**Kick-off: 15 kV loadbreak elbow connector**

Utilities ask us for a screened plug that ends an underground cable at a pad-mounted transformer. A line worker must be able to plug and unplug it live with a hot stick. We plan 50,000 a year.

**Electrical, to IEEE 386**
- 8.3 kV to earth; 34 kV for one minute; 95 kV impulse.
- Switch 200 A. Close onto 10 kA for 0.17 s. Carry 3.5 kA for 3 s.
- The outside stays at earth potential, also under water.
- Crews must be able to test for voltage without unplugging. The test point is covered and earthed when not in use.

**What it mates with**
- Bushing: 67 mm shoulder, then a nose 86.5 mm long that tapers from 42 to 33 mm, with a groove near its end and a sprung contact for a 12.7 mm pin.
- Stacking: cable axis 30 mm, and rear face of the pulling grip 86 mm, beyond the bushing's nose, both within 0.5 mm.
- Cable: 50 mm² copper, 9 mm across; 18 mm over insulation, 19 mm over screen, 25 mm over jacket.

**Handling**
- Operating force 222 to 890 N. The grip survives a 2.22 kN pull and a 13.6 N m twist.
- No more than 1.3 kg with the first 0.3 m of cable, because it hangs on the end of a stick.
- At most 210 mm from the bushing's shoulder to the outermost point, and 85 mm wide at the bushing, between neighbours.
- One fitter installs it without a flame. A worn contact can be replaced on site.

**Cost and shop**
- Works cost aim: 25 euros complete. Avoid separate small mechanisms and heavy machining.
- We are a rubber moulder with a turning shop. Our rubber tools do not fill feather edges, and do not release a steep, unbroken lip.

# The design

**What the stick, the water and the voltage ask**

Three loads set the design. The stick pulls with up to 2.22 kN on a rubber body. The insulation sees 95 kV at impulse. The copper carries 3.5 kA for 3 s. From 90 to 250 °C, copper in XLPE needs I√t/143 = 3500 × 1.73/143 = 42 mm² for that, so nothing in the load current's path may be thinner.

Under water, any air gap at high voltage would spark or fill. So the body is solid rubber that squeezes both bushing and cable, with a conducting skin outside and a conducting insert round the live joint.

**Where the grip and the test point go**

The stacking size puts the grip in line with the probe, its end 86 mm from the socket floor. The test point needs another place. Its cap stands 47 mm off its seat. Behind the grip it would reach about 220 mm from the bushing's shoulder, over the 210 allowed. On the side it would make the elbow over 100 mm wide. It therefore goes on the back of the cable leg, 56 mm below the probe, where the elbow ends 188.5 mm from the shoulder.

**Rubber between two conducting skins**

Insert and shield are conducting EPDM; the body between them is insulating EPDM. The insulation is about 9 mm thick on the leg and about 8.3 mm at its thinnest round the insert, behind the head. On the leg, the stress at the insert's surface at impulse is 95/(13 × ln(22/13)) = 13.9 kV/mm, against 25 for the compound. A 13 mm wall would lower this, but 4 mm more round the insert alone adds about 90 cm³, or 110 g, which is most of the 120 g left under the mass limit.

The insert touches the lug's head, so the air round the crimps lies inside a live skin and carries no stress. Its outer edges are rounded, to 2 mm at the front and 3 mm at the leg's end. The stress there is above 13.9 kV/mm, so a field calculation must confirm or enlarge these radii before release.

At the cable, the shield narrows in a long cone that continues the cable's screen. Run straight down to the bore, that cone would leave the insulation a feather edge, which our tools do not fill. It therefore turns in at 29° over its last 4.5 mm.

The shield is about 2.5 mm thick on the cuff, the head and the straight part of the leg, thin enough to stretch off its cores. If it ended behind the cuff, 18.5 mm of insulating rubber would lie bare, where a hand or water can reach it while the elbow is live. So it steps out and runs on over the cuff, up to the rim. It covers the outside only, to keep earth out of the mouth, where the arc is drawn.

**Holding the bushing, and letting go quickly**

The socket is moulded 2 mm under the bushing's diameters, and the cuff is 65 mm for the 67 mm shoulder. A sprung metal latch would hold well, but adds pieces and hand assembly that the cost aim does not allow. A round rubber ring in the insert, 27.5 mm inside, drops into the bushing's groove instead. When pulled, it jumps out and gives a quick break. To leave its core it must stretch from 27.5 to 31 mm over flanks that are steep at the root. A mould trial has to show that it strips; if not, the ring must be flatter.

**A copper path that turns a corner**

A one-piece right-angled conductor could not pass up the cable bore. So the fitter crimps a straight lug on the cable, pushes the body over it, and screws the probe in through the socket. This also makes the probe replaceable.

The lug is 15.5 mm across and passes the 16 mm bore freely. The conductor lies in a 10 mm barrel with three hexagon crimps, 12.5 mm across flats. The lug is plain copper: its barrel is annealed for crimping, and its head stays half-hard to bear the probe's shoulder.

The probe is 12.7 mm, as the bushing demands, with a 3/8-16 thread tightened to 13 N m. Its thinnest loaded section is the 7.4 mm relief at the thread: 43 mm². Pure copper would need 42, but the alloy chosen below conducts about a fifth less and needs some 47, so the shoulder's contact face has to carry part of the current beside it; that share is still to be worked out. At 13.6 N m the preload is about 13.6/(0.2 × 0.00953) = 7.1 kN, or 166 MPa. If the neck also bore the whole torque, the combined stress would be about 340 MPa. Plain half-hard copper yields near 250, so the probe is chromium copper, in a temper that yields above 340.

**Putting out the arc**

A bare copper pin would draw its arc towards the open mouth. The metal therefore ends 27 mm inside the cuff, and a 48 mm acetal follower continues it. The arc burns between follower and bushing, and the acetal gives off gas that cools it. Acetal alone could snap, so it is moulded over a 7 mm glass-fibre rod and through two cross holes. The rod sits 19 mm deep in the probe, in epoxy, with a spring pin across.

**Tying steel into rubber**

The pulling eye is an 11 mm wide steel ring. At 2.22 kN its 3 mm nose bends like a beam built in at both ends: 2220 × 22.5/8 over 16.5 mm³ gives about 380 MPa. That rules out 304, so I use 17-4PH at 40 HRC, which yields near 1000 MPa.

Bonded only by its own 11 × 26 mm end, the eye would load the rubber to 7.8 MPa, and the compound breaks at 12. A buried saddle foot, 38 × 26 mm with four holes, has about 890 mm² of projected area and brings this to 2.5 MPa. The twist adds about 1.9 MPa of shear at the foot's corners. Milling this shape from a block would turn over four fifths of the steel into chips, so the cost aim makes it an investment casting.

**Testing for voltage under a cap**

An aluminium spool is buried 8.5 mm from the insert and picks up a small charging current. A conducting cap earths it: a pip presses on the spool, and the 33 mm bore grips a 35 mm collar on the shield. An unbroken snap lip would not leave our mould, so six separate catches hold the cap behind a bead. The seal is on the collar, where the bore is unbroken.

**Cable end and earth lead**

A silicone cold-shrink sleeve closes the step from tail to jacket without a flame. A 2.5 mm² drain wire earths the shield. Its M4 screw clamps on a 16 mm brass spacer, so creep of the rubber tab cannot loosen it. Screw, washer, nut, spacer, ring terminal, terminal sleeve, wire and spring pin are bought; the cable is the customer's.

**Making 50,000 a year**

The shield is injected over the eye, and the insert is injected separately on two cores. The insulation is then injected between them through a port in the shield, and conducting paint closes the port's plug. Cap and seal are moulded too. Lug, probe and electrode are turned from bar, which asks for a thread relief on the probe and an open groove on the electrode. The rod is sawn from stock. Casting, acetal moulding and tin plating are outside our shop and must be bought in.

**Order of assembly**

1. Mould the shield over the eye. Fold in the insert, add the electrode and inject the insulation.
2. Mould the follower on the rod; glue and pin the rod in the probe.
3. Crimp and sleeve the drain lead.
4. On site, strip the cable, slide the seal down it and crimp on the lug.
5. Push the greased body on and screw in the probe.
6. Shrink the seal, bolt on the drain lead and snap on the cap.

**Check against the memo**

- 8.3 kV to earth, 34 kV, 95 kV impulse: to be tested. The weak spots are the insert's edges, not yet calculated, and the cone's thin edge at the cable, where I estimate 21 kV/mm at impulse.
- 200 A switching, 10 kA closing, 3.5 kA for 3 s: to be tested. Some buried routes allow this cable only about 190 A, so full load needs a route check.
- Earthed outside, under water: to be tested. The shield covers the cuff up to its rim, where only the 3 mm end face against the bushing stays insulating. Because this brings earth nearer to the arc, the switching and closing tests must be made with the shielded cuff. The drain wire carries charging current only; the cable's copper tape needs its own fault bond.
- Voltage test without unplugging, point covered and earthed: provided; cap contact and detector reading to be tested.
- Bushing fit: sized to the nominal bushing; to be tested at its tolerance limits.
- Cable fit: barrel 10 mm on 9, bore 16 mm on 18, entrance 17 mm on 19, seal 22.6 mm on 25; met at nominal sizes, with the cable's tolerances still to be checked.
- Stacking 30 and 86 mm: nominal; the 0.5 mm is to be measured on mouldings.
- Operating force: to be tested.
- 2.22 kN and 13.6 N m: the steel bears the pull by hand sum; the twist and the bond are to be tested.
- Mass: 1.18 kg calculated, against 1.3. The 9 % margin hangs on the rubber's density, so the first mouldings must be weighed.
- Reach: 188.5 mm against 210, met. Width: 76 mm as moulded, about 78 stretched, against 85, met.
- No flame, replaceable contact: met by layout. Whether one fitter can push the tight body on needs a trial. The thread engages 8.1 mm, only 0.85 diameters. I accept that to keep the lug slim; I estimate that it strips near 30 kN, against 7 kN of preload.
- 25 euros: not costed; this needs suppliers' prices and our cycle times. The cast eye, the moulded locking ring and the bar-turned metal parts serve it.

design.py (build123d, millimetres) builds the pieces and their assembly, and ends with product, the parts list, where each made piece names the folder of its shop programs. Its other words: bodies: what moves as one, the first standing still; joins: how the copies of a body hold; joints: a tree, each at 0 in the pose drawn; after: joints that move first; holds_by: the pair that keeps a setting, or hand, or load; flexible: thin and springy; stops: copies that meet at the end of a range; order: each copy with the way it comes from, and how far; show: about six seconds of the product at work; stands: false if it is held, hung or bolted down; mounted: what a wall, door or bench holds; set: formed after fitting; comes_out: pulls right out; along: threaded on before the wire is fixed; part_of: the larger machine; in_place: wound, tied or threaded where it sits; carries: the load of its use; yearly: how many are made in a year; spec: the ratings, loads, sizes and flows of such a product; tools: tool points with their payload; harnesses: wires and cables with their ends, holds and runs, cut to length.

FILE: design.py
"""Loadbreak elbow connector, 15 kV class, 200 A, with test point, on a 50 mm2 cable."""
from functools import cache
from math import cos, radians, sin, tan

from build123d import *

# The pieces' origin is where the probe's axis (X) crosses the cable's (Z). _X and _Z are places along these.
AXIS_HEIGHT = 334

# Bushing interface: IEEE 386, 200 A loadbreak, 15 kV. The bushing's sizes are nominal, without the standard's limits
STACK_S3, STACK_S6, SOCKET_DEPTH = 86, 30, 96
FLOOR_X = -STACK_S6
CUFF_X = FLOOR_X - SOCKET_DEPTH
BUSHING_FOOT_R, BUSHING_NOSE_R = 21, 16.5
BUSHING_SHOULDER_R, SOCKET_SQUEEZE = 33.5, 1  # the socket is moulded smaller than the bushing, and stretches over it
CUFF_R, CUFF_BORE_R, CUFF_LENGTH, CUFF_DEPTH = 38, BUSHING_SHOULDER_R - SOCKET_SQUEEZE, 18.5, 9.5
MOUTH_X, MOUTH_R, NOSE_R = CUFF_X + CUFF_DEPTH, BUSHING_FOOT_R - SOCKET_SQUEEZE, BUSHING_NOSE_R - SOCKET_SQUEEZE
LOCK_X, LOCK_R = -33, 1.75

# Shield
WALL = 2.5  # thin enough to stretch off its cores
CUFF_END_X, KNEE_X, BACK_X = CUFF_X + CUFF_LENGTH, -25, 32
HEAD_R, BACK_R, KNEE_BLEND, CROTCH_BLEND = 31, 23.5, 150, 5
LEG_R, CONE_R, TAIL_R = 24.5, 21, 12.5
RIB_R, RIB_WIDTH = 26.5, 3
RIB_Z, TAIL_Z, ENTRANCE_Z = -102, -168, -183
PAD_Z, PAD_LENGTH, PAD_RISE = -78, 23, 0.7
PAD_WIDTH = 16
PORT_ANGLE, PORT_TOP, PORT_R, PORT_BORE_R, PORT_LIP_R, PORT_LIP = 26, 37.5, 9, 6.5, 10.5, 2.5
FIN_X, FIN_HALF, FIN_BEVEL_X, FIN_END_HALF = FLOOR_X + STACK_S3, 20, 45.5, 11.5
FIN_WIDTH, FIN_ROOT, GRIP_ROUND = 16, 1.5, 2
TAB_TOP, TAB_FOOT = (19, -106), (21.5, -150)
TAB_WIDTH, EARTH_BOSS_D, EARTH_BOSS_WIDTH = 8, 9, 18
SPACER_D, SPACER_LENGTH, EARTH_HOLE = 6, 16, 4.3  # the screw clamps on this sleeve, and the boss is squeezed to its length
TAB_HOLE = 5.4  # as moulded: the tab grips the sleeve all round
EARTH_Z, EARTH_ANGLE = -144.5, 24
EARTH_X = 18.5

# Insulation and insert
BORE_R, ENTRANCE_R, ENTRANCE_LEAD = 8, 8.5, 1  # as moulded: both stretch over the cable
STRESS_CONE_Z, STRESS_CONE_R = -79, 10.5
RUN_OUT, RUN_OUT_BLEND = 4.5, 15  # the stress cone curves down onto the bore, steeply enough for its edge to fill
HEEL_FROM, HEEL_TO, HEEL_X, HEEL_R = (12, 23.5), 20, 27.5, 18.5
INSERT_X, INSERT_BACK_X, INSERT_Z = -42, 13.5, -81
INSERT_R, INSERT_BACK_R, INSERT_LEG_R, INSERT_BLEND = 19.5, 15, 13, 6
CHAMBER_R, CHAMBER_Z, CHAMBER_LEAD = 7.5, -17, 4
PASSAGE_R, POCKET_R, POCKET_X = 6.5, 4.5, 9.5

# Pulling eye
EYE_X, EYE_END_X, EYE_HALF, EYE_CORNER, EYE_NOTCH = 29, 51, 13, 11.5, 3.5
HOOK_X, HOOK_END_X, HOOK_HALF, HOOK_CORNER = 32.5, 48, 9.5, 9
EYE_WIDTH, EYE_LAND = 11, 1.5  # the mould fills the hook hole and shuts on a bare land round it
FOOT, FOOT_HALF, FOOT_CORNER, FOOT_ROOT = 2.5, 19, 5, 0.8  # a saddle, buried and bonded in the shield's back, spreads pull and twist
FOOT_HOLE, FOOT_HOLE_PITCH = 5, (26, 11)  # the rubber rivets itself through four holes

# Test point
TEST_Z, SEAT_X, COLLAR_X = -56, 25, 27
COLLAR_R = 17.5  # larger than the bead that spreads the cap's skirt, so that the skirt stays earthed on it
BOSS_R, BOSS_X, BEAD_R, BEAD_X, BEAD_SLOPE = 15, 32.5, 17, 30, 1
ELECTRODE_X, ELECTRODE_LENGTH, ELECTRODE_D, FLANGE_D, FLANGE = 21.5, 15, 15.5, 22, 1.2
BURIED_FLANGE_D = 25.5
CAP_R, CAP_SHOULDER_X, CAP_TOP_X, CAP_TOP_R = 21, 40, 46.5, 18
CAP_EYE_X, CAP_EYE_R, CAP_HOLE = 54.5, 17.5, 15.5
CAP_TAB, CAP_SQUEEZE, LIP_PRELOAD, GROOVE = 10, 0.5, 0.4, 1.8
CATCHES, CATCH_ANGLE = 6, 25  # the cap's lip is divided evenly, so that it strips off its core
CAP_FLOOR_X, PIP_R, PIP_HEIGHT = 37.5, 1, 2

# Lug
LUG_D = 15.5
LUG_BORE, LUG_FLATS = 10, 10.5
LUG_TOP_Z, LUG_FLAT_Z, LUG_END_Z, LUG_SLOPE = 8, -9.5, -67, 30
LUG_FLOOR_Z, LUG_LEAD, COUNTERSINK = -14, 1, 10  # lead-ins for the rubber bore and for the probe
CRIMP_Z, CRIMP_LENGTH, CRIMP_PITCH, CRIMPS = -17, 12.5, 18, 3
CRIMP_FLATS, CRIMP_CORE = 12.5, 7.4  # the die closes barrel and strands by 15 % of their metal
EDGE, DRILL_POINT = 0.5, 0.18  # a 140 degree point is 0.18 diameters long

# Probe
PROBE_D, PROBE_LENGTH, FOLLOWER_LENGTH = 12.7, 93.5, 48  # half-inch contact, IEEE 386
SHOULDER_X = -LUG_FLATS / 2
PROBE_END_X = SHOULDER_X - PROBE_LENGTH
TIP_X = PROBE_END_X - FOLLOWER_LENGTH
TIP_D, TIP_LENGTH = 8, 8
THREAD_D, THREAD_PITCH = 25.4 * 3 / 8, 25.4 / 16  # 3/8-16 UNC, tightened to 13 N m
STUD_X, PILOT_D = 9, 7.5  # the plain pilot turns the lug into line before the thread starts
PROBE_TURNS = 9
RELIEF_D, RELIEF, PILOT_TIP_D, PILOT_TAPER, PROBE_EDGE = 7.4, 2.4, 6, 1.3, 0.2
WRENCH_X, WRENCH_HOLE = -73, 4  # for a wire wrench that bends at the right torque
ROD_D, ROD_SEAT, ROD_REACH, ROD_HOLE = 7, 19, 45, 7.1  # the rod is bedded in heat-cured epoxy
PIN_X, PIN_D, PIN_LENGTH, PIN_WALL, PIN_SLOT = PROBE_END_X + 8, 2.5, 12, 0.5, 0.3
ROD_CROSS_HOLE = 2.8  # the pin grips the probe, and the epoxy fills its play in the rod
KEY_XS = (PROBE_END_X - 24, PROBE_END_X - 36)  # the follower flows through two holes in the rod

# Cable, stripped in steps: radius, and where each layer ends
# Its tape has an earth bond of its own for fault current, beyond this stub
STRAND_D, STRANDS = 1.8, 12
CONDUCTOR_R, CONDUCTOR_Z = 4.5, LUG_FLOOR_Z - EDGE
CORE_R, CORE_Z, CORE_BEVEL = 9, -73.5, 1.5
SCREEN_R, SCREEN_Z = 9.5, -172.5
TAPE_R, TAPE_Z, TAPE_PITCH, TAPE_SLANT = 10.5, -196, 7.5, 8  # copper tape with its bedding as one layer
JACKET_R, JACKET_Z = 12.5, -216

# Jacket seal, cold-shrink
SEAL_TOP_Z, SEAL_END_Z, SEAL_WALL = -168.5, -236, 1.5
SEAL_SQUEEZE = 1.2  # as moulded: once fitted it stays stretched by a tenth
HOLD_OUT_BORE = 30  # it comes opened on a throw-away spiral core that clears jacket and tail

# Ring terminal, 2.5 mm2 for M4, and its washer
WASHER = 0.8
PALM_D, PALM, TERMINAL_REACH, BARREL_D, BARREL_BORE, BARREL = 8, 1.6, 14, 4.2, 2.6, 7

# Drain wire, H07V-K: fine-stranded, because it moves with the elbow at each switching
WIRE_D, WIRE_FREE = 3.7, 200  # over its insulation, and the length that hangs beside the stub
WIRE_BEYOND = 790  # cut so much longer, 1 m in all, to reach the earth bar with slack to pull and park the elbow
# x and z of its hanging curve, which begins four diameters behind the crimp
WIRE_RUN = [(45, -156.5), (51, -162), (56, -169), (59.5, -178), (60.5, -187), (60, -197), (57, -211), (49, -240),
            (46.5, -253), (45.5, -264), (46.5, -275), (50, -288), (55, -301), (62, -316), (70, -332)]
SHRINK_WALL, SHRINK_GRIP, SHRINK_STEP = 0.4, 6, 1  # heat-shrink over barrel and insulation seals the crimp and keeps bends out of it

CONDUCTING = "conducting EPDM, carbon black filled, 100 ohm cm at most, 70 Shore A, 12 MPa"
INSULATING = "insulating EPDM, clay filled, 1e15 ohm cm and 25 kV/mm at least, 55 Shore A"

PORT = Rot(Y=PORT_ANGLE)
TEST_POINT = Pos(Z=TEST_Z)


def outline(*corners):
    """A face in the plane of symmetry through corners (x, z); a third number rounds that corner."""
    with BuildSketch(Plane.XZ) as face:
        Polygon(*[corner[:2] for corner in corners], align=None)
        for x, z, radius in (corner for corner in corners if len(corner) == 3):
            fillet(face.vertices().sort_by_distance((x, z, 0))[0], radius)
    return face.sketch


def turned(axis, *corners):
    with BuildPart() as body:
        revolve(outline(*corners), axis)
    return body.part


def elbow(head, leg, blend):
    """A head about X and a leg about Z, blended where they meet."""
    with BuildPart() as body:
        add(head)
        add(leg)
        fillet(new_edges(head, leg, combined=body.part), blend)
    return body.part


def saddle(inner_r, outer_r, half):
    """Half a tube about the cable's axis, behind the head."""
    with BuildPart() as tube:
        with BuildSketch():
            Circle(outer_r)
            Circle(inner_r, mode=Mode.SUBTRACT)
            split(bisect_by=Plane.YZ)
        extrude(amount=half, both=True)
    return tube.part


@cache
def shield_room():
    """What the shield encloses: cuff, head, leg and stress cone. The heel is curved to lie under the eye's foot."""
    cuff_r, head_r, leg_r, step_x = CUFF_R - WALL, HEAD_R - WALL, LEG_R - WALL, CUFF_END_X - WALL
    head = turned(Axis.X, (CUFF_X, 0), (CUFF_X, cuff_r), (step_x, cuff_r, 1), (step_x, head_r, WALL),
                  (KNEE_X, head_r, KNEE_BLEND), (*HEEL_FROM, 10),
                  (HEEL_TO, HEEL_R, 8), (HEEL_X, HEEL_R), (HEEL_X, 0))
    leg = turned(Axis.Z, (0, 0), (leg_r, 0), (leg_r, STRESS_CONE_Z, 60), (STRESS_CONE_R, TAIL_Z + RUN_OUT, RUN_OUT_BLEND),
                 (BORE_R, TAIL_Z), (0, TAIL_Z))
    with BuildPart() as room:
        add(elbow(head, leg, CROTCH_BLEND))
        add(saddle(HEEL_X, FIN_X, BACK_R), mode=Mode.SUBTRACT)
    return room.part


@cache
def insert_body():
    """The outside of the insert, rounded all over because it is live."""
    head = turned(Axis.X, (INSERT_X, 0), (INSERT_X, INSERT_R, 2), (INSERT_BACK_X, INSERT_BACK_R, INSERT_BLEND), (INSERT_BACK_X, 0))
    leg = turned(Axis.Z, (0, 0), (INSERT_LEG_R, 0), (INSERT_LEG_R, INSERT_Z, 3), (0, INSERT_Z))
    return elbow(head, leg, INSERT_BLEND)


def hook_hole(land=0):
    """The D that the hot stick's hook goes through."""
    x0, x1, half = max(HOOK_X - land, BACK_X), HOOK_END_X + land, HOOK_HALF + land
    return outline((x0, -half, 1 + land), (x1, -half, HOOK_CORNER + land), (x1, half, HOOK_CORNER + land), (x0, half, 1 + land))


def strands():
    """The section of the stranded conductor."""
    with BuildSketch() as section:
        Circle(CONDUCTOR_R - STRAND_D / 3)
        with PolarLocations(CONDUCTOR_R - STRAND_D / 2, STRANDS):
            Circle(STRAND_D / 2)
    return section.sketch


def make_pulling_eye():
    with BuildPart() as eye:
        with BuildSketch(Plane.YZ):
            RectangleRounded(2 * FOOT_HALF, 2 * EYE_HALF, FOOT_CORNER)
            with GridLocations(*FOOT_HOLE_PITCH, 2, 2):
                Circle(FOOT_HOLE / 2, mode=Mode.SUBTRACT)
        extrude(amount=HOOK_X)
        add(saddle(EYE_X, EYE_X + FOOT, BACK_R), mode=Mode.INTERSECT)
        extrude(outline((EYE_X + EDGE, -EYE_HALF), (EYE_END_X, -EYE_HALF, EYE_CORNER),
                        (EYE_END_X, EYE_HALF, EYE_CORNER), (EYE_X + EDGE, EYE_HALF)), EYE_WIDTH / 2, both=True)
        fillet(eye.edges(Select.NEW).filter_by(Axis.Z), FOOT_ROOT)
        extrude(hook_hole(), EYE_WIDTH, both=True, mode=Mode.SUBTRACT)
        with Locations((EYE_X, 0, 0)):  # the rubber keys into this notch
            Sphere(EYE_NOTCH / 2, rotation=(0, 90, 0), mode=Mode.SUBTRACT)
    return eye.part


@cache
def shield_body():
    """The outside of the shield, which earths the cuff up to its rim."""
    head = turned(Axis.X, (CUFF_X, 0), (CUFF_X, CUFF_R, 1), (CUFF_END_X, CUFF_R, WALL), (CUFF_END_X, HEAD_R, 1),
                  (KNEE_X, HEAD_R, KNEE_BLEND), (BACK_X, BACK_R, EDGE), (BACK_X, 0))
    leg = turned(Axis.Z, (0, 0), (LEG_R, 0), (LEG_R, RIB_Z + RIB_WIDTH), (RIB_R, RIB_Z + RIB_WIDTH, 1.2), (RIB_R, RIB_Z, 1.2),
                 (CONE_R, RIB_Z, 1), (TAIL_R, TAIL_Z), (TAIL_R, ENTRANCE_Z, EDGE), (0, ENTRANCE_Z))
    with BuildPart() as body:
        add(elbow(head, leg, CROTCH_BLEND))
        # Fin round the pulling eye
        extrude(outline((HEEL_X, -FIN_HALF), (FIN_BEVEL_X, -FIN_HALF, 3), (FIN_X, -FIN_END_HALF, 4), (FIN_X, FIN_END_HALF, 4),
                        (FIN_BEVEL_X, FIN_HALF, 3), (HEEL_X, FIN_HALF)), FIN_WIDTH / 2, both=True)
        fillet([e for e in body.edges() if e.center().X > BACK_X + 1 and abs(e.center().Y) > 1], GRIP_ROUND)
        fillet(body.faces().filter_by(Axis.X).sort_by(Axis.X)[-2].inner_wires()[0].edges(), FIN_ROOT)
        # Fill port for the insulation
        lip = PORT_TOP - PORT_LIP
        add(PORT * turned(Axis.Z, (0, 0), (PORT_R, 0), (PORT_R, lip), (PORT_LIP_R, lip, 1), (PORT_LIP_R, PORT_TOP, 1), (0, PORT_TOP)))
        # Seat and collar that earth the test point cap
        add(TEST_POINT * turned(Axis.X, (0, 0), (0, CAP_R), (SEAT_X, CAP_R), (SEAT_X, COLLAR_R), (COLLAR_X, COLLAR_R, EDGE), (COLLAR_X, 0)))
        # Pad for the rating marks
        with BuildSketch(Plane.XY.offset(PAD_Z)):
            Circle(LEG_R + PAD_RISE)
            Rectangle(2 * LEG_R, PAD_WIDTH, align=(Align.MAX, Align.CENTER), mode=Mode.INTERSECT)
        extrude(amount=PAD_LENGTH / 2, both=True)
        # Earth tab
        extrude(outline((0, TAB_TOP[1]), TAB_TOP, (*TAB_FOOT, 2), (0, TAB_FOOT[1])), TAB_WIDTH / 2, both=True)
        with Locations(Pos(EARTH_X, 0, EARTH_Z) * Rot(X=90)):
            Cylinder(EARTH_BOSS_D / 2, EARTH_BOSS_WIDTH)
            Cylinder(TAB_HOLE / 2, EARTH_BOSS_WIDTH, mode=Mode.SUBTRACT)
    return body.part


def cable_entrance():
    """The conducting bore grips the cable's insulation and its screen alike, and covers the screen's cut edge."""
    return turned(Axis.Z, (0, TAIL_Z), (BORE_R, TAIL_Z), (BORE_R, SCREEN_Z + ENTRANCE_LEAD), (ENTRANCE_R, SCREEN_Z),
                  (ENTRANCE_R, ENTRANCE_Z + 2 * ENTRANCE_LEAD), (ENTRANCE_R + ENTRANCE_LEAD, ENTRANCE_Z), (0, ENTRANCE_Z))


def make_shield():
    with BuildPart() as shield:
        add(shield_body())
        add(shield_room(), mode=Mode.SUBTRACT)
        extrude(hook_hole(EYE_LAND), FIN_WIDTH, both=True, mode=Mode.SUBTRACT)
        add(make_pulling_eye(), mode=Mode.SUBTRACT)
        add(cable_entrance(), mode=Mode.SUBTRACT)
        for place, radius, length in ((PORT, PORT_BORE_R, PORT_TOP), (TEST_POINT * Rot(Y=90), BOSS_R, COLLAR_X)):
            with BuildSketch(Plane(place)):
                Circle(radius)
            extrude(amount=length, mode=Mode.SUBTRACT)
    return shield.part


def insert_socket():
    """The end of the socket, the passage for the probe and the pocket for its pilot."""
    with BuildPart() as socket:
        revolve(outline((INSERT_X, 0), (INSERT_X, NOSE_R), (FLOOR_X, NOSE_R, EDGE), (FLOOR_X, PASSAGE_R, 1), (0, PASSAGE_R),
                        (0, POCKET_R), (POCKET_X, POCKET_R, EDGE), (POCKET_X, 0)), Axis.X)
        with Locations((LOCK_X, 0, 0)):  # the locking ring drops into the groove of the bushing's nose
            Torus(NOSE_R, LOCK_R, rotation=(0, -90, 0), mode=Mode.SUBTRACT)
    return socket.part


def insert_chamber():
    """The chamber clears the crimps. It touches the lug's head, so that the air in it carries no stress, and its roof stops the lug."""
    return turned(Axis.Z, (0, LUG_TOP_Z), (CHAMBER_R, LUG_TOP_Z, EDGE), (CHAMBER_R, CHAMBER_Z), (BORE_R, CHAMBER_Z - CHAMBER_LEAD),
                  (BORE_R, INSERT_Z), (0, INSERT_Z))


def make_insert():
    with BuildPart() as insert:
        add(insert_body())
        add(insert_socket(), mode=Mode.SUBTRACT)
        add(insert_chamber(), mode=Mode.SUBTRACT)
    return insert.part


def make_electrode():
    x0, x1, r, waist = ELECTRODE_X, ELECTRODE_X + ELECTRODE_LENGTH, FLANGE_D / 2, ELECTRODE_D / 2
    buried_r = BURIED_FLANGE_D / 2
    with BuildPart() as electrode:  # a spool: one flange is buried in the insulation, the other meets the cap
        revolve(outline((x0, 0), (x0, buried_r - EDGE), (x0 + EDGE, buried_r), (x0 + FLANGE, buried_r), (x0 + FLANGE, waist),
                        (x1 - FLANGE, waist), (x1 - FLANGE, r), (x1 - EDGE, r), (x1, r - EDGE), (x1, 0)), Axis.X)
    return electrode.part


def test_boss():
    """The test point's boss, with the bead that holds the cap."""
    return TEST_POINT * turned(Axis.X, (0, 0), (0, BOSS_R), (BEAD_X - BEAD_SLOPE, BOSS_R), (BEAD_X, BEAD_R, EDGE),
                               (BOSS_X, BEAD_R, 2), (BOSS_X, 0))


def bushing_socket():
    """The socket as moulded, for the bushing's shoulder and cone, IEEE 386."""
    return turned(Axis.X, (CUFF_X, 0), (CUFF_X, CUFF_BORE_R), (MOUTH_X, CUFF_BORE_R, 1), (MOUTH_X, MOUTH_R, 2),
                  (INSERT_X, NOSE_R), (INSERT_X, 0))


def cable_bore():
    return turned(Axis.Z, (0, INSERT_Z), (BORE_R, INSERT_Z), (BORE_R, TAIL_Z), (0, TAIL_Z))


def make_insulation():
    with BuildPart() as insulation:
        add(shield_room())
        add(test_boss())
        with BuildSketch(Plane(PORT)):  # plug left in the fill port: conducting paint on its end closes the screen
            Circle(PORT_BORE_R)
        extrude(amount=PORT_TOP - PORT_LIP)
        for room in (TEST_POINT * make_electrode(), insert_body(), bushing_socket(), cable_bore()):
            add(room, mode=Mode.SUBTRACT)
    return insulation.part


def cap_body():
    """The outside of the cap: a skirt, and a tab with a hole for the hook."""
    with BuildPart() as body:
        with BuildSketch(Plane.XZ):
            with Locations((CAP_EYE_X, 0)):
                Circle(CAP_EYE_R)
                Rectangle(CAP_EYE_X - CAP_SHOULDER_X, 2 * CAP_EYE_R, align=(Align.MAX, Align.CENTER))
                Circle(CAP_HOLE / 2, mode=Mode.SUBTRACT)
        extrude(amount=CAP_TAB / 2, both=True)
        fillet([e for e in body.edges() if e.center().X > CAP_SHOULDER_X + 1 and abs(e.center().Y) > 1], GRIP_ROUND)
        revolve(outline((SEAT_X, 0), (SEAT_X, CAP_R, EDGE), (CAP_SHOULDER_X, CAP_R, 2), (CAP_TOP_X, CAP_TOP_R), (CAP_TOP_X, 0)), Axis.X)
    return body.part


def cap_catch():
    """A rib in the cap's bore with a groove for the bead. Its lip snaps behind the bead and holds the cap against the pip."""
    r = BEAD_R - CAP_SQUEEZE
    with BuildPart() as catch:
        revolve(outline((COLLAR_X, BEAD_R), (COLLAR_X, r), (COLLAR_X + r - BOSS_R, BOSS_R), (BEAD_X - BEAD_SLOPE + LIP_PRELOAD, BOSS_R),
                        (BEAD_X, r), (BEAD_X + GROOVE, r), (BOSS_X + LIP_PRELOAD, BOSS_R), (CAP_FLOOR_X, BOSS_R), (CAP_FLOOR_X, BEAD_R)),
                Axis.X, CATCH_ANGLE)
    return catch.part


def cap_bore():
    """The bore squeezes the bead and the shield's collar, and a pip on its floor presses on the electrode."""
    r, pip_x = BEAD_R - CAP_SQUEEZE, CAP_FLOOR_X - PIP_HEIGHT
    with BuildPart() as bore:
        revolve(outline((SEAT_X, 0), (SEAT_X, BEAD_R), (SEAT_X + CAP_SQUEEZE, r), (CAP_FLOOR_X, r, 1),
                        (CAP_FLOOR_X, 2 * PIP_R), (pip_x, PIP_R), (pip_x, 0)), Axis.X)
        with Locations(*[Rot(X=n * 360 / CATCHES + 90 - CATCH_ANGLE / 2) for n in range(CATCHES)]):
            add(cap_catch(), mode=Mode.SUBTRACT)
    return bore.part


def make_cap():
    with BuildPart() as cap:
        add(cap_body())
        add(cap_bore(), mode=Mode.SUBTRACT)
    return cap.part


def lug_blank(end_z=LUG_END_Z):
    """The lug before crimping."""
    r, bore_r, flat = LUG_D / 2, LUG_BORE / 2, LUG_FLATS / 2
    slope = tan(radians(LUG_SLOPE))
    run_out_z = LUG_FLAT_Z - (LUG_D - flat) / slope
    with BuildPart() as lug:
        revolve(outline((0, LUG_TOP_Z), (r - LUG_LEAD, LUG_TOP_Z), (r, LUG_TOP_Z - LUG_LEAD / slope),
                        (r, end_z + EDGE), (r - EDGE, end_z), (bore_r, end_z),
                        (bore_r, LUG_FLOOR_Z), (0, LUG_FLOOR_Z + DRILL_POINT * LUG_BORE)), Axis.Z)
        for side in (1, -1):
            extrude(outline((side * flat, LUG_TOP_Z), (side * flat, LUG_FLAT_Z), (side * LUG_D, run_out_z),
                            (side * LUG_D, LUG_TOP_Z)), r, both=True, mode=Mode.SUBTRACT)
        with Locations(Pos(X=SHOULDER_X) * Rot(Y=-90)):
            CounterSinkHole(THREAD_D / 2, COUNTERSINK / 2, counter_sink_angle=90)
    return lug.part


def crimp_planes():
    return [Plane.XY.offset(CRIMP_Z - n * CRIMP_PITCH).rotated((0, 0, 90 * (n + 1))) for n in range(CRIMPS)]


def crimp_necks():
    """Where the barrel closes in and presses the strands solid."""
    with BuildPart() as necks:
        with BuildSketch(*crimp_planes()):
            Circle(LUG_BORE / 2)
            Circle(CRIMP_CORE / 2, mode=Mode.SUBTRACT)
        extrude(amount=-CRIMP_LENGTH)
    return necks.part


def make_lug():
    with BuildPart() as lug:
        add(lug_blank())
        with BuildSketch(*crimp_planes()):  # hexagon crimps, each a quarter turn on from the last
            Circle(LUG_D)
            RegularPolygon(CRIMP_FLATS / 2, 6, major_radius=False, mode=Mode.SUBTRACT)
        extrude(amount=-CRIMP_LENGTH, mode=Mode.SUBTRACT)
        add(crimp_necks())
    return lug.part


def make_probe():
    r, stud_r, relief_x, seat_x = PROBE_D / 2, THREAD_D / 2, SHOULDER_X + RELIEF, PROBE_END_X + ROD_SEAT + EDGE
    pilot_r, thread_end_x = PILOT_D / 2, SHOULDER_X + LUG_FLATS
    with BuildPart() as probe:
        revolve(outline((seat_x + DRILL_POINT * ROD_HOLE, 0), (seat_x, ROD_HOLE / 2), (PROBE_END_X, ROD_HOLE / 2),
                        (PROBE_END_X, r - PROBE_EDGE), (PROBE_END_X + PROBE_EDGE, r), (SHOULDER_X, r),
                        (SHOULDER_X, RELIEF_D / 2), (relief_x, RELIEF_D / 2), (relief_x, stud_r),
                        (thread_end_x, stud_r), (thread_end_x + stud_r - pilot_r, pilot_r),
                        (STUD_X - PILOT_TAPER, pilot_r), (STUD_X, PILOT_TIP_D / 2), (STUD_X, 0)), Axis.X)
        for x, d in ((WRENCH_X, WRENCH_HOLE), (PIN_X, PIN_D)):
            with Locations((x, 0, 0)):
                Hole(d / 2)
    return probe.part


def make_rod():
    with BuildPart() as rod:
        with BuildSketch(Plane.YZ.offset(PROBE_END_X - ROD_REACH)):
            Circle(ROD_D / 2)
        extrude(amount=ROD_REACH + ROD_SEAT)
        with Locations(*[(x, 0, 0) for x in (PIN_X, *KEY_XS)]):
            Hole(ROD_CROSS_HOLE / 2)
    return rod.part


def make_arc_follower():
    with BuildPart() as follower:
        revolve(outline((TIP_X, 0), (TIP_X, TIP_D / 2, 1.5), (TIP_X + TIP_LENGTH, PROBE_D / 2, 10),
                        (PROBE_END_X, PROBE_D / 2), (PROBE_END_X, 0)), Axis.X)
        add(make_rod(), mode=Mode.SUBTRACT)
    return follower.part


def seal_form(grow, top_z=SEAL_TOP_Z, end_z=SEAL_END_Z):
    """The steps that the seal covers (tail, screen, tape, jacket), larger by grow."""
    step = max(grow, 0)
    radii = (TAIL_R, SCREEN_R, TAPE_R, JACKET_R)
    levels = (top_z, ENTRANCE_Z - step, TAPE_Z + step, JACKET_Z + step, end_z)
    corners = [(r + grow, z, 0.4) for n, r in enumerate(radii) for z in levels[n:n + 2]]
    return turned(Axis.Z, (0, top_z), *corners, (0, end_z))


def make_jacket_seal():
    with BuildPart() as seal:
        add(seal_form(SEAL_WALL))
        add(seal_form(-SEAL_SQUEEZE, SEAL_TOP_Z + 1, SEAL_END_Z - 1), mode=Mode.SUBTRACT)
    return seal.part


def make_conductor():
    with BuildPart() as conductor:
        with BuildSketch(Plane.XY.offset(-AXIS_HEIGHT)):
            add(strands())
        extrude(amount=AXIS_HEIGHT + CONDUCTOR_Z)
        add(crimp_necks(), mode=Mode.SUBTRACT)
    return conductor.part


def cable_layer(inner_r, outer_r, top_z):
    return turned(Axis.Z, (inner_r, top_z), (outer_r, top_z), (outer_r, -AXIS_HEIGHT), (inner_r, -AXIS_HEIGHT))


def make_cable_insulation():
    with BuildPart() as core:
        add(cable_layer(CONDUCTOR_R, CORE_R, CORE_Z))
        chamfer(core.edges().group_by(Axis.Z)[-1].sort_by(SortBy.RADIUS)[-1], CORE_BEVEL)
    return core.part


def make_cable_screen():
    return cable_layer(CORE_R, SCREEN_R, SCREEN_Z)


def make_cable_tape():
    with BuildPart() as tape:
        add(cable_layer(SCREEN_R, TAPE_R, TAPE_Z))
        with Locations(*[(0, 0, TAPE_Z - (n + 0.5) * TAPE_PITCH) for n in range(2)]):  # laps of the winding
            Torus(TAPE_R + 0.2, EDGE, rotation=(0, -TAPE_SLANT, 0), mode=Mode.SUBTRACT)
    return tape.part


def make_cable_jacket():
    return cable_layer(TAPE_R, JACKET_R, JACKET_Z)


def make_spring_pin():
    with BuildPart() as pin:
        Cylinder(PIN_D / 2, PIN_LENGTH)
        Hole(PIN_D / 2 - PIN_WALL)
        Box(PIN_D, PIN_SLOT, PIN_LENGTH, align=(Align.MIN, Align.CENTER, Align.CENTER), mode=Mode.SUBTRACT)
    return pin.part


def make_ring_terminal():  # the neck from palm to barrel is a plain wedge
    barrel = Plane.YZ.offset(TERMINAL_REACH - BARREL).shift_origin((TERMINAL_REACH - BARREL, 0, BARREL_D / 2))
    with BuildPart() as terminal:
        with BuildSketch():
            Circle(PALM_D / 2)
            Rectangle(PALM_D / 2, BARREL_D, align=(Align.MIN, Align.CENTER))
            Circle(EARTH_HOLE / 2, mode=Mode.SUBTRACT)
        extrude(amount=PALM)
        extrude(outline((PALM_D / 2, 0), (PALM_D / 2, PALM), (barrel.origin.X, BARREL_D), (barrel.origin.X, 0)), BARREL_D / 2, both=True)
        with BuildSketch(barrel):
            Circle(BARREL_D / 2)
            Circle(BARREL_BORE / 2, mode=Mode.SUBTRACT)
        extrude(amount=BARREL)
    return terminal.part


def make_terminal_sleeve():
    """As shrunk, about the mouth of the terminal's barrel."""
    bore = [(-BARREL, BARREL_D / 2), (0, BARREL_D / 2), (SHRINK_STEP, WIRE_D / 2), (SHRINK_GRIP, WIRE_D / 2)]
    with BuildPart() as sleeve:
        revolve(outline(*bore, *[(x, r + SHRINK_WALL) for x, r in reversed(bore)]), Axis.X)
    return sleeve.part


def make_earth_screw():
    with BuildPart() as screw:  # ISO 7380 M4 x 25
        revolve(outline((0, -25), (2, -25), (2, 0), (3.8, 0), (3.8, 2.2, 2), (0, 2.2)), Axis.Z)
        with BuildSketch(Plane.XY.offset(2.2)):
            RegularPolygon(1.25, 6, major_radius=False)
        extrude(amount=-1.3, mode=Mode.SUBTRACT)
    return screw.part


def make_earth_spacer():
    with BuildPart() as spacer:
        Cylinder(SPACER_D / 2, SPACER_LENGTH, align=(Align.CENTER, Align.CENTER, Align.MAX))
        Hole(EARTH_HOLE / 2)
    return spacer.part


def make_earth_washer():
    return turned(Axis.Z, (2.15, 0), (4.5, 0), (4.5, WASHER), (2.15, WASHER))  # ISO 7089 M4


def make_earth_nut():
    with BuildPart() as nut:  # ISO 10511 M4
        with BuildSketch():
            RegularPolygon(3.5, 6, major_radius=False)
            Circle(2, mode=Mode.SUBTRACT)
        extrude(amount=3.2)
        revolve(outline((2, 3.2), (3.3, 3.2), (3.3, 5, EDGE), (2, 5)), Axis.Z)
    return nut.part


ELBOW = Pos(Z=AXIS_HEIGHT)
TERMINAL = ELBOW * Pos(EARTH_X, -SPACER_LENGTH / 2, EARTH_Z) * Rot(X=90) * Rot(Z=-EARTH_ANGLE)
BARREL_MOUTH = TERMINAL * Pos(TERMINAL_REACH, 0, BARREL_D / 2)
TAB_BACK = ELBOW * Pos(EARTH_X, SPACER_LENGTH / 2, EARTH_Z) * Rot(X=-90) * Rot(Z=30)

if __name__ == "__main__":
    assembly = Compound(children=[
        ELBOW * make_shield(),  # Shield-1
        ELBOW * make_pulling_eye(),  # Pulling eye-1
        ELBOW * make_insert(),  # Insert-1
        ELBOW * make_insulation(),  # Insulation-1
        ELBOW * TEST_POINT * make_electrode(),  # Electrode-1
        ELBOW * TEST_POINT * make_cap(),  # Cap-1
        ELBOW * make_lug(),  # Lug-1
        ELBOW * make_probe(),  # Probe-1
        ELBOW * make_rod(),  # Rod-1
        ELBOW * make_arc_follower(),  # Arc follower-1
        ELBOW * Pos(X=PIN_X) * make_spring_pin(),  # Spring pin-1
        ELBOW * make_jacket_seal(),  # Jacket seal-1
        ELBOW * make_conductor(),  # Conductor-1
        ELBOW * make_cable_insulation(),  # Cable insulation-1
        ELBOW * make_cable_screen(),  # Cable screen-1
        ELBOW * make_cable_tape(),  # Cable tape-1
        ELBOW * make_cable_jacket(),  # Cable jacket-1
        TERMINAL * make_earth_spacer(),  # Earth spacer-1
        TERMINAL * make_ring_terminal(),  # Ring terminal-1
        BARREL_MOUTH * make_terminal_sleeve(),  # Terminal sleeve-1
        TERMINAL * Pos(Z=PALM) * make_earth_screw(),  # Earth screw-1
        TAB_BACK * make_earth_washer(),  # Earth washer-1
        TAB_BACK * Pos(Z=WASHER) * make_earth_nut(),  # Earth nut-1
    ])

CABLE = "single-core XLPE cable 8.7/15 kV, 50 mm2 copper, tape screen"
THREAD = {"d": THREAD_D, "pitch": THREAD_PITCH}
WIRE_WAY = [cos(radians(EARTH_ANGLE)), 0, -sin(radians(EARTH_ANGLE))]
WIRE_START, WIRE_GRIP = BARREL_MOUTH.position, (BARREL_MOUTH * Pos(X=SHRINK_GRIP / 2)).position
*WIRE_POINTS, WIRE_END = [[x, WIRE_START.Y, AXIS_HEIGHT + z] for x, z in WIRE_RUN]
WIRE_BACK = (Vector(WIRE_POINTS[-1]) - Vector(WIRE_END)).normalized()
EARTH_BAR = f"earth bar {WIRE_BEYOND} mm further"

product = {
    "name": "Loadbreak elbow connector, 15 kV, 200 A",
    "yearly": 50000,
    "pieces": {
        "Shield": {"folder": "shield", "material": "rubber EPDM", "compound": CONDUCTING, "finish": "#566062 rubber"},
        "Pulling eye": {"folder": "pulling_eye", "material": "stainless steel 17-4PH", "finish": "stainless steel"},
        "Insert": {"folder": "insert", "material": "rubber EPDM", "compound": CONDUCTING, "finish": "#4a5a5c rubber"},
        "Insulation": {"folder": "insulation", "material": "rubber EPDM", "compound": INSULATING, "finish": "#858c8d rubber"},
        "Electrode": {"folder": "electrode", "material": "aluminium 6061-T6", "finish": "aluminium"},
        "Cap": {"folder": "cap", "material": "rubber EPDM", "compound": CONDUCTING, "finish": "#566466 rubber"},
        "Lug": {"folder": "lug", "material": "copper ETP", "finish": "tin", "set": True,  # half-hard head, soft barrel, crimped on site
                "threads": [{"male": False, **THREAD, "from": [SHOULDER_X, 0, 0], "to": [-SHOULDER_X, 0, 0]}]},
        "Probe": {"folder": "probe", "material": "copper CuCr1Zr", "finish": "tin",
                  "threads": [{"male": True, **THREAD, "from": [SHOULDER_X + RELIEF, 0, 0], "to": [-SHOULDER_X, 0, 0]}]},
        "Rod": {"folder": "rod", "material": "pultruded GRP", "finish": "#cfd3a8 plastic"},
        "Arc follower": {"folder": "arc_follower", "material": "acetal (POM)", "finish": "white plastic"},
        "Jacket seal": {"folder": "jacket_seal", "material": "silicone", "finish": "#e8681e rubber"},
        "Spring pin": {"bought": "stainless slotted spring pin ISO 8752 2.5 x 12", "material": "stainless spring steel 301",
                       "finish": "stainless steel", "grams": 0.27, "flexible": True},
        "Conductor": {"bought": CABLE, "material": "copper", "finish": "copper"},
        "Cable insulation": {"bought": CABLE, "material": "XLPE", "finish": "white plastic", "grams": 46},
        "Cable screen": {"bought": CABLE, "material": "semiconducting XLPE", "finish": "grey plastic", "grams": 5},
        "Cable tape": {"bought": CABLE, "material": "copper", "finish": "copper", "grams": 16},
        "Cable jacket": {"bought": CABLE, "material": "PVC", "finish": "#4b5859 plastic"},
        "Ring terminal": {"bought": "brass ring terminal 2.5 mm2, M4", "material": "brass", "finish": "brass", "grams": 1.2},
        "Terminal sleeve": {"bought": f"adhesive-lined heat-shrink tube 4.8/2.4 x {BARREL + SHRINK_GRIP}, yellow",
                            "material": "cross-linked polyolefin", "finish": "#d9d53a plastic", "grams": 0.1},
        "Earth spacer": {"bought": "brass spacer sleeve 6 x 4.3 x 16", "material": "brass", "finish": "brass"},
        "Earth screw": {"bought": "ISO7380 M4x25", "material": "brass", "finish": "brass"},
        "Earth washer": {"bought": "ISO7089 M4", "material": "brass", "finish": "brass"},
        "Earth nut": {"bought": "ISO10511 M4", "material": "brass", "finish": "brass"},
    },
    "bodies": {"elbow": ["Shield-1"], "probe": ["Probe-1", "Rod-1", "Arc follower-1", "Spring pin-1"], "cap": ["Cap-1"]},
    "joins": [
        ["Shield-1", "Pulling eye-1", "overmould"],
        ["Insulation-1", "Shield-1", "overmould"],
        ["Insulation-1", "Insert-1", "overmould"],
        ["Insulation-1", "Electrode-1", "overmould"],
        ["Arc follower-1", "Rod-1", "overmould"],
        ["Rod-1", "Probe-1", "glue"],
        ["Spring pin-1", "Probe-1", "press"],
        ["Lug-1", "Conductor-1", "crimp"],
        ["Terminal sleeve-1", "Ring terminal-1", "glue"],  # by its own lining, which melts as it shrinks
        ["Cable insulation-1", "Insulation-1", "press"],
        ["Cable screen-1", "Shield-1", "press"],
        ["Lug-1", "Insert-1", "press"],
        ["Earth spacer-1", "Shield-1", "press"],
        ["Cable jacket-1", "Jacket seal-1", "press"],
        ["Shield-1", "Jacket seal-1", "press"],
    ],
    # Switching moves the whole elbow on and off a bushing that is no part of it, so only cap and probe have joints
    "joints": [
        {"name": "cap", "type": "slide", "on": "elbow", "moves": "cap", "at": [SEAT_X, 0, AXIS_HEIGHT + TEST_Z], "axis": [1, 0, 0],
         "range": [0, 40], "comes_out": True, "holds_by": ["Cap-1", "Insulation-1"]},
        {"name": "probe", "type": "screw", "on": "elbow", "moves": "probe", "at": [0, 0, AXIS_HEIGHT], "axis": [-1, 0, 0],
         "pitch": THREAD_PITCH, "range": [0, PROBE_TURNS * 360], "comes_out": True},
    ],
    "stops": [{"joint": "cap", "at": 0, "between": ["Cap-1", "Shield-1"]},
              {"joint": "probe", "at": 0, "between": ["Probe-1", "Lug-1"]}],
    # The 200 A phase and its tape screen are the stripped cable among the pieces: crimped in the lug, gripped by the bore, and sealed
    "harnesses": [{
        "name": "Drain wire", "after": "@drain lead",
        "ends": {"tab": {"on": "Earth spacer-1", "drawn": "Ring terminal-1", "by": "ring M4", "at": list(WIRE_START), "out": WIRE_WAY},
                 EARTH_BAR: {"by": "open", "at": WIRE_END, "out": list(WIRE_BACK)}},
        "holds": {"sleeve": {"by": "Terminal sleeve-1", "at": list(WIRE_GRIP), "along": WIRE_WAY}},
        "runs": [{"via": ["tab", SHRINK_GRIP / 2, "sleeve", WIRE_FREE, *WIRE_POINTS, EARTH_BAR], "dressed": True}],
        # Sized for strength, as 14 AWG: it carries only the shield's charging current
        "wires": [["PE", "tab.1", f"{EARTH_BAR}.1", "2.5 mm2 flex green-yellow", 0.001]]}],
    "order": [
        {"group": "body", "steps": [
            {"put": ["Pulling eye-1"]},
            {"put": ["Shield-1"], "from": [-1, 0, 0], "travel": 40},
            {"put": ["Insert-1"], "from": [-1, 0, 0], "travel": 130},
            {"put": ["Electrode-1"], "from": [1, 0, 0], "travel": 20},
            {"put": ["Insulation-1"], "in_place": "poured"}]},
        {"group": "probe", "steps": [
            {"put": ["Rod-1"]},
            {"put": ["Arc follower-1"], "from": [-1, 0, 0], "travel": 50},
            {"put": ["Probe-1"], "from": [1, 0, 0], "travel": 20},
            {"put": ["Spring pin-1"], "from": [0, 0, 1], "travel": 15}]},
        {"group": "drain lead", "steps": [  # the terminal is crimped onto the wire, and the sleeve is slid up it and shrunk
            {"put": ["Ring terminal-1"]},
            {"put": ["Terminal sleeve-1"], "from": WIRE_WAY, "travel": 15}]},
        {"put": ["Conductor-1", "Cable insulation-1", "Cable screen-1", "Cable tape-1", "Cable jacket-1"]},
        {"put": ["Lug-1"], "from": [0, 0, 1], "travel": 55},
        {"put": ["@body"], "from": [0, 0, 1], "travel": 200},
        {"put": ["@probe"], "from": [-1, 0, 0], "travel": 140},
        {"put": ["Jacket seal-1"], "in_place": "opened"},  # it waits down the cable on its core, is slid over the tail, and shrinks as the core is unwound
        {"put": ["Earth spacer-1"], "from": [0, -1, 0], "travel": 30},
        {"put": ["@drain lead"], "from": [0, -1, 0], "travel": 30},
        {"put": ["Earth screw-1"], "from": [0, -1, 0], "travel": 40},
        {"put": ["Earth washer-1"], "from": [0, 1, 0], "travel": 30},
        {"put": ["Earth nut-1"], "from": [0, 1, 0], "travel": 30},  # 1 N m, with the screw held, so that the terminal keeps its angle
        {"put": ["Cap-1"], "from": [1, 0, 0], "travel": 40},
    ],
    "show": [{"move": {"cap": 40}, "seconds": 1.2}, {"move": {"cap": 0}, "seconds": 1.2},
             {"move": {"probe": PROBE_TURNS * 360}, "seconds": 1.8}, {"move": {"probe": 0}, "seconds": 1.8}],
    "stands": False,
    "mounted": ["Insulation-1"],  # its socket sits on the bushing
    "part_of": "pad-mounted transformer",
    "carries": [{"on": ["Pulling eye-1"], "newtons": 890, "way": [1, 0, 0]}],
    "spec": {
        # 14.4 kV between phases, 8.3 kV to earth: the ratings of the class, which type tests have yet to prove
        "volts": 14400, "amps": 200, "hz": 60, "ka": 10, "bil_kv": 95, "watts_lost": 3, "cooling": "AN", "ip": 68,
        "size": [219, 76, None], "grams": 1180,  # with the probe's tip and the stub of cable
        "mates": [["Insulation-1", "IEEE 386 loadbreak socket 15 kV 200 A", [MOUTH_X, 0, AXIS_HEIGHT], [-1, 0, 0]]],
        "swap": {"pull": [1, 0, 0], "grip": "Pulling eye-1", "release": "the locking ring stretches out of the bushing's groove",
                 "live": True, "tools": True},
        "loads": [{"on": "Pulling eye-1", "newtons": 2220, "way": [1, 0, 0], "at": [HOOK_END_X, 0, AXIS_HEIGHT]},
                  {"joint": "probe", "newton_metres": 13.6}],  # by the wrench in the cross hole, against the probe's own shoulder
    },
}
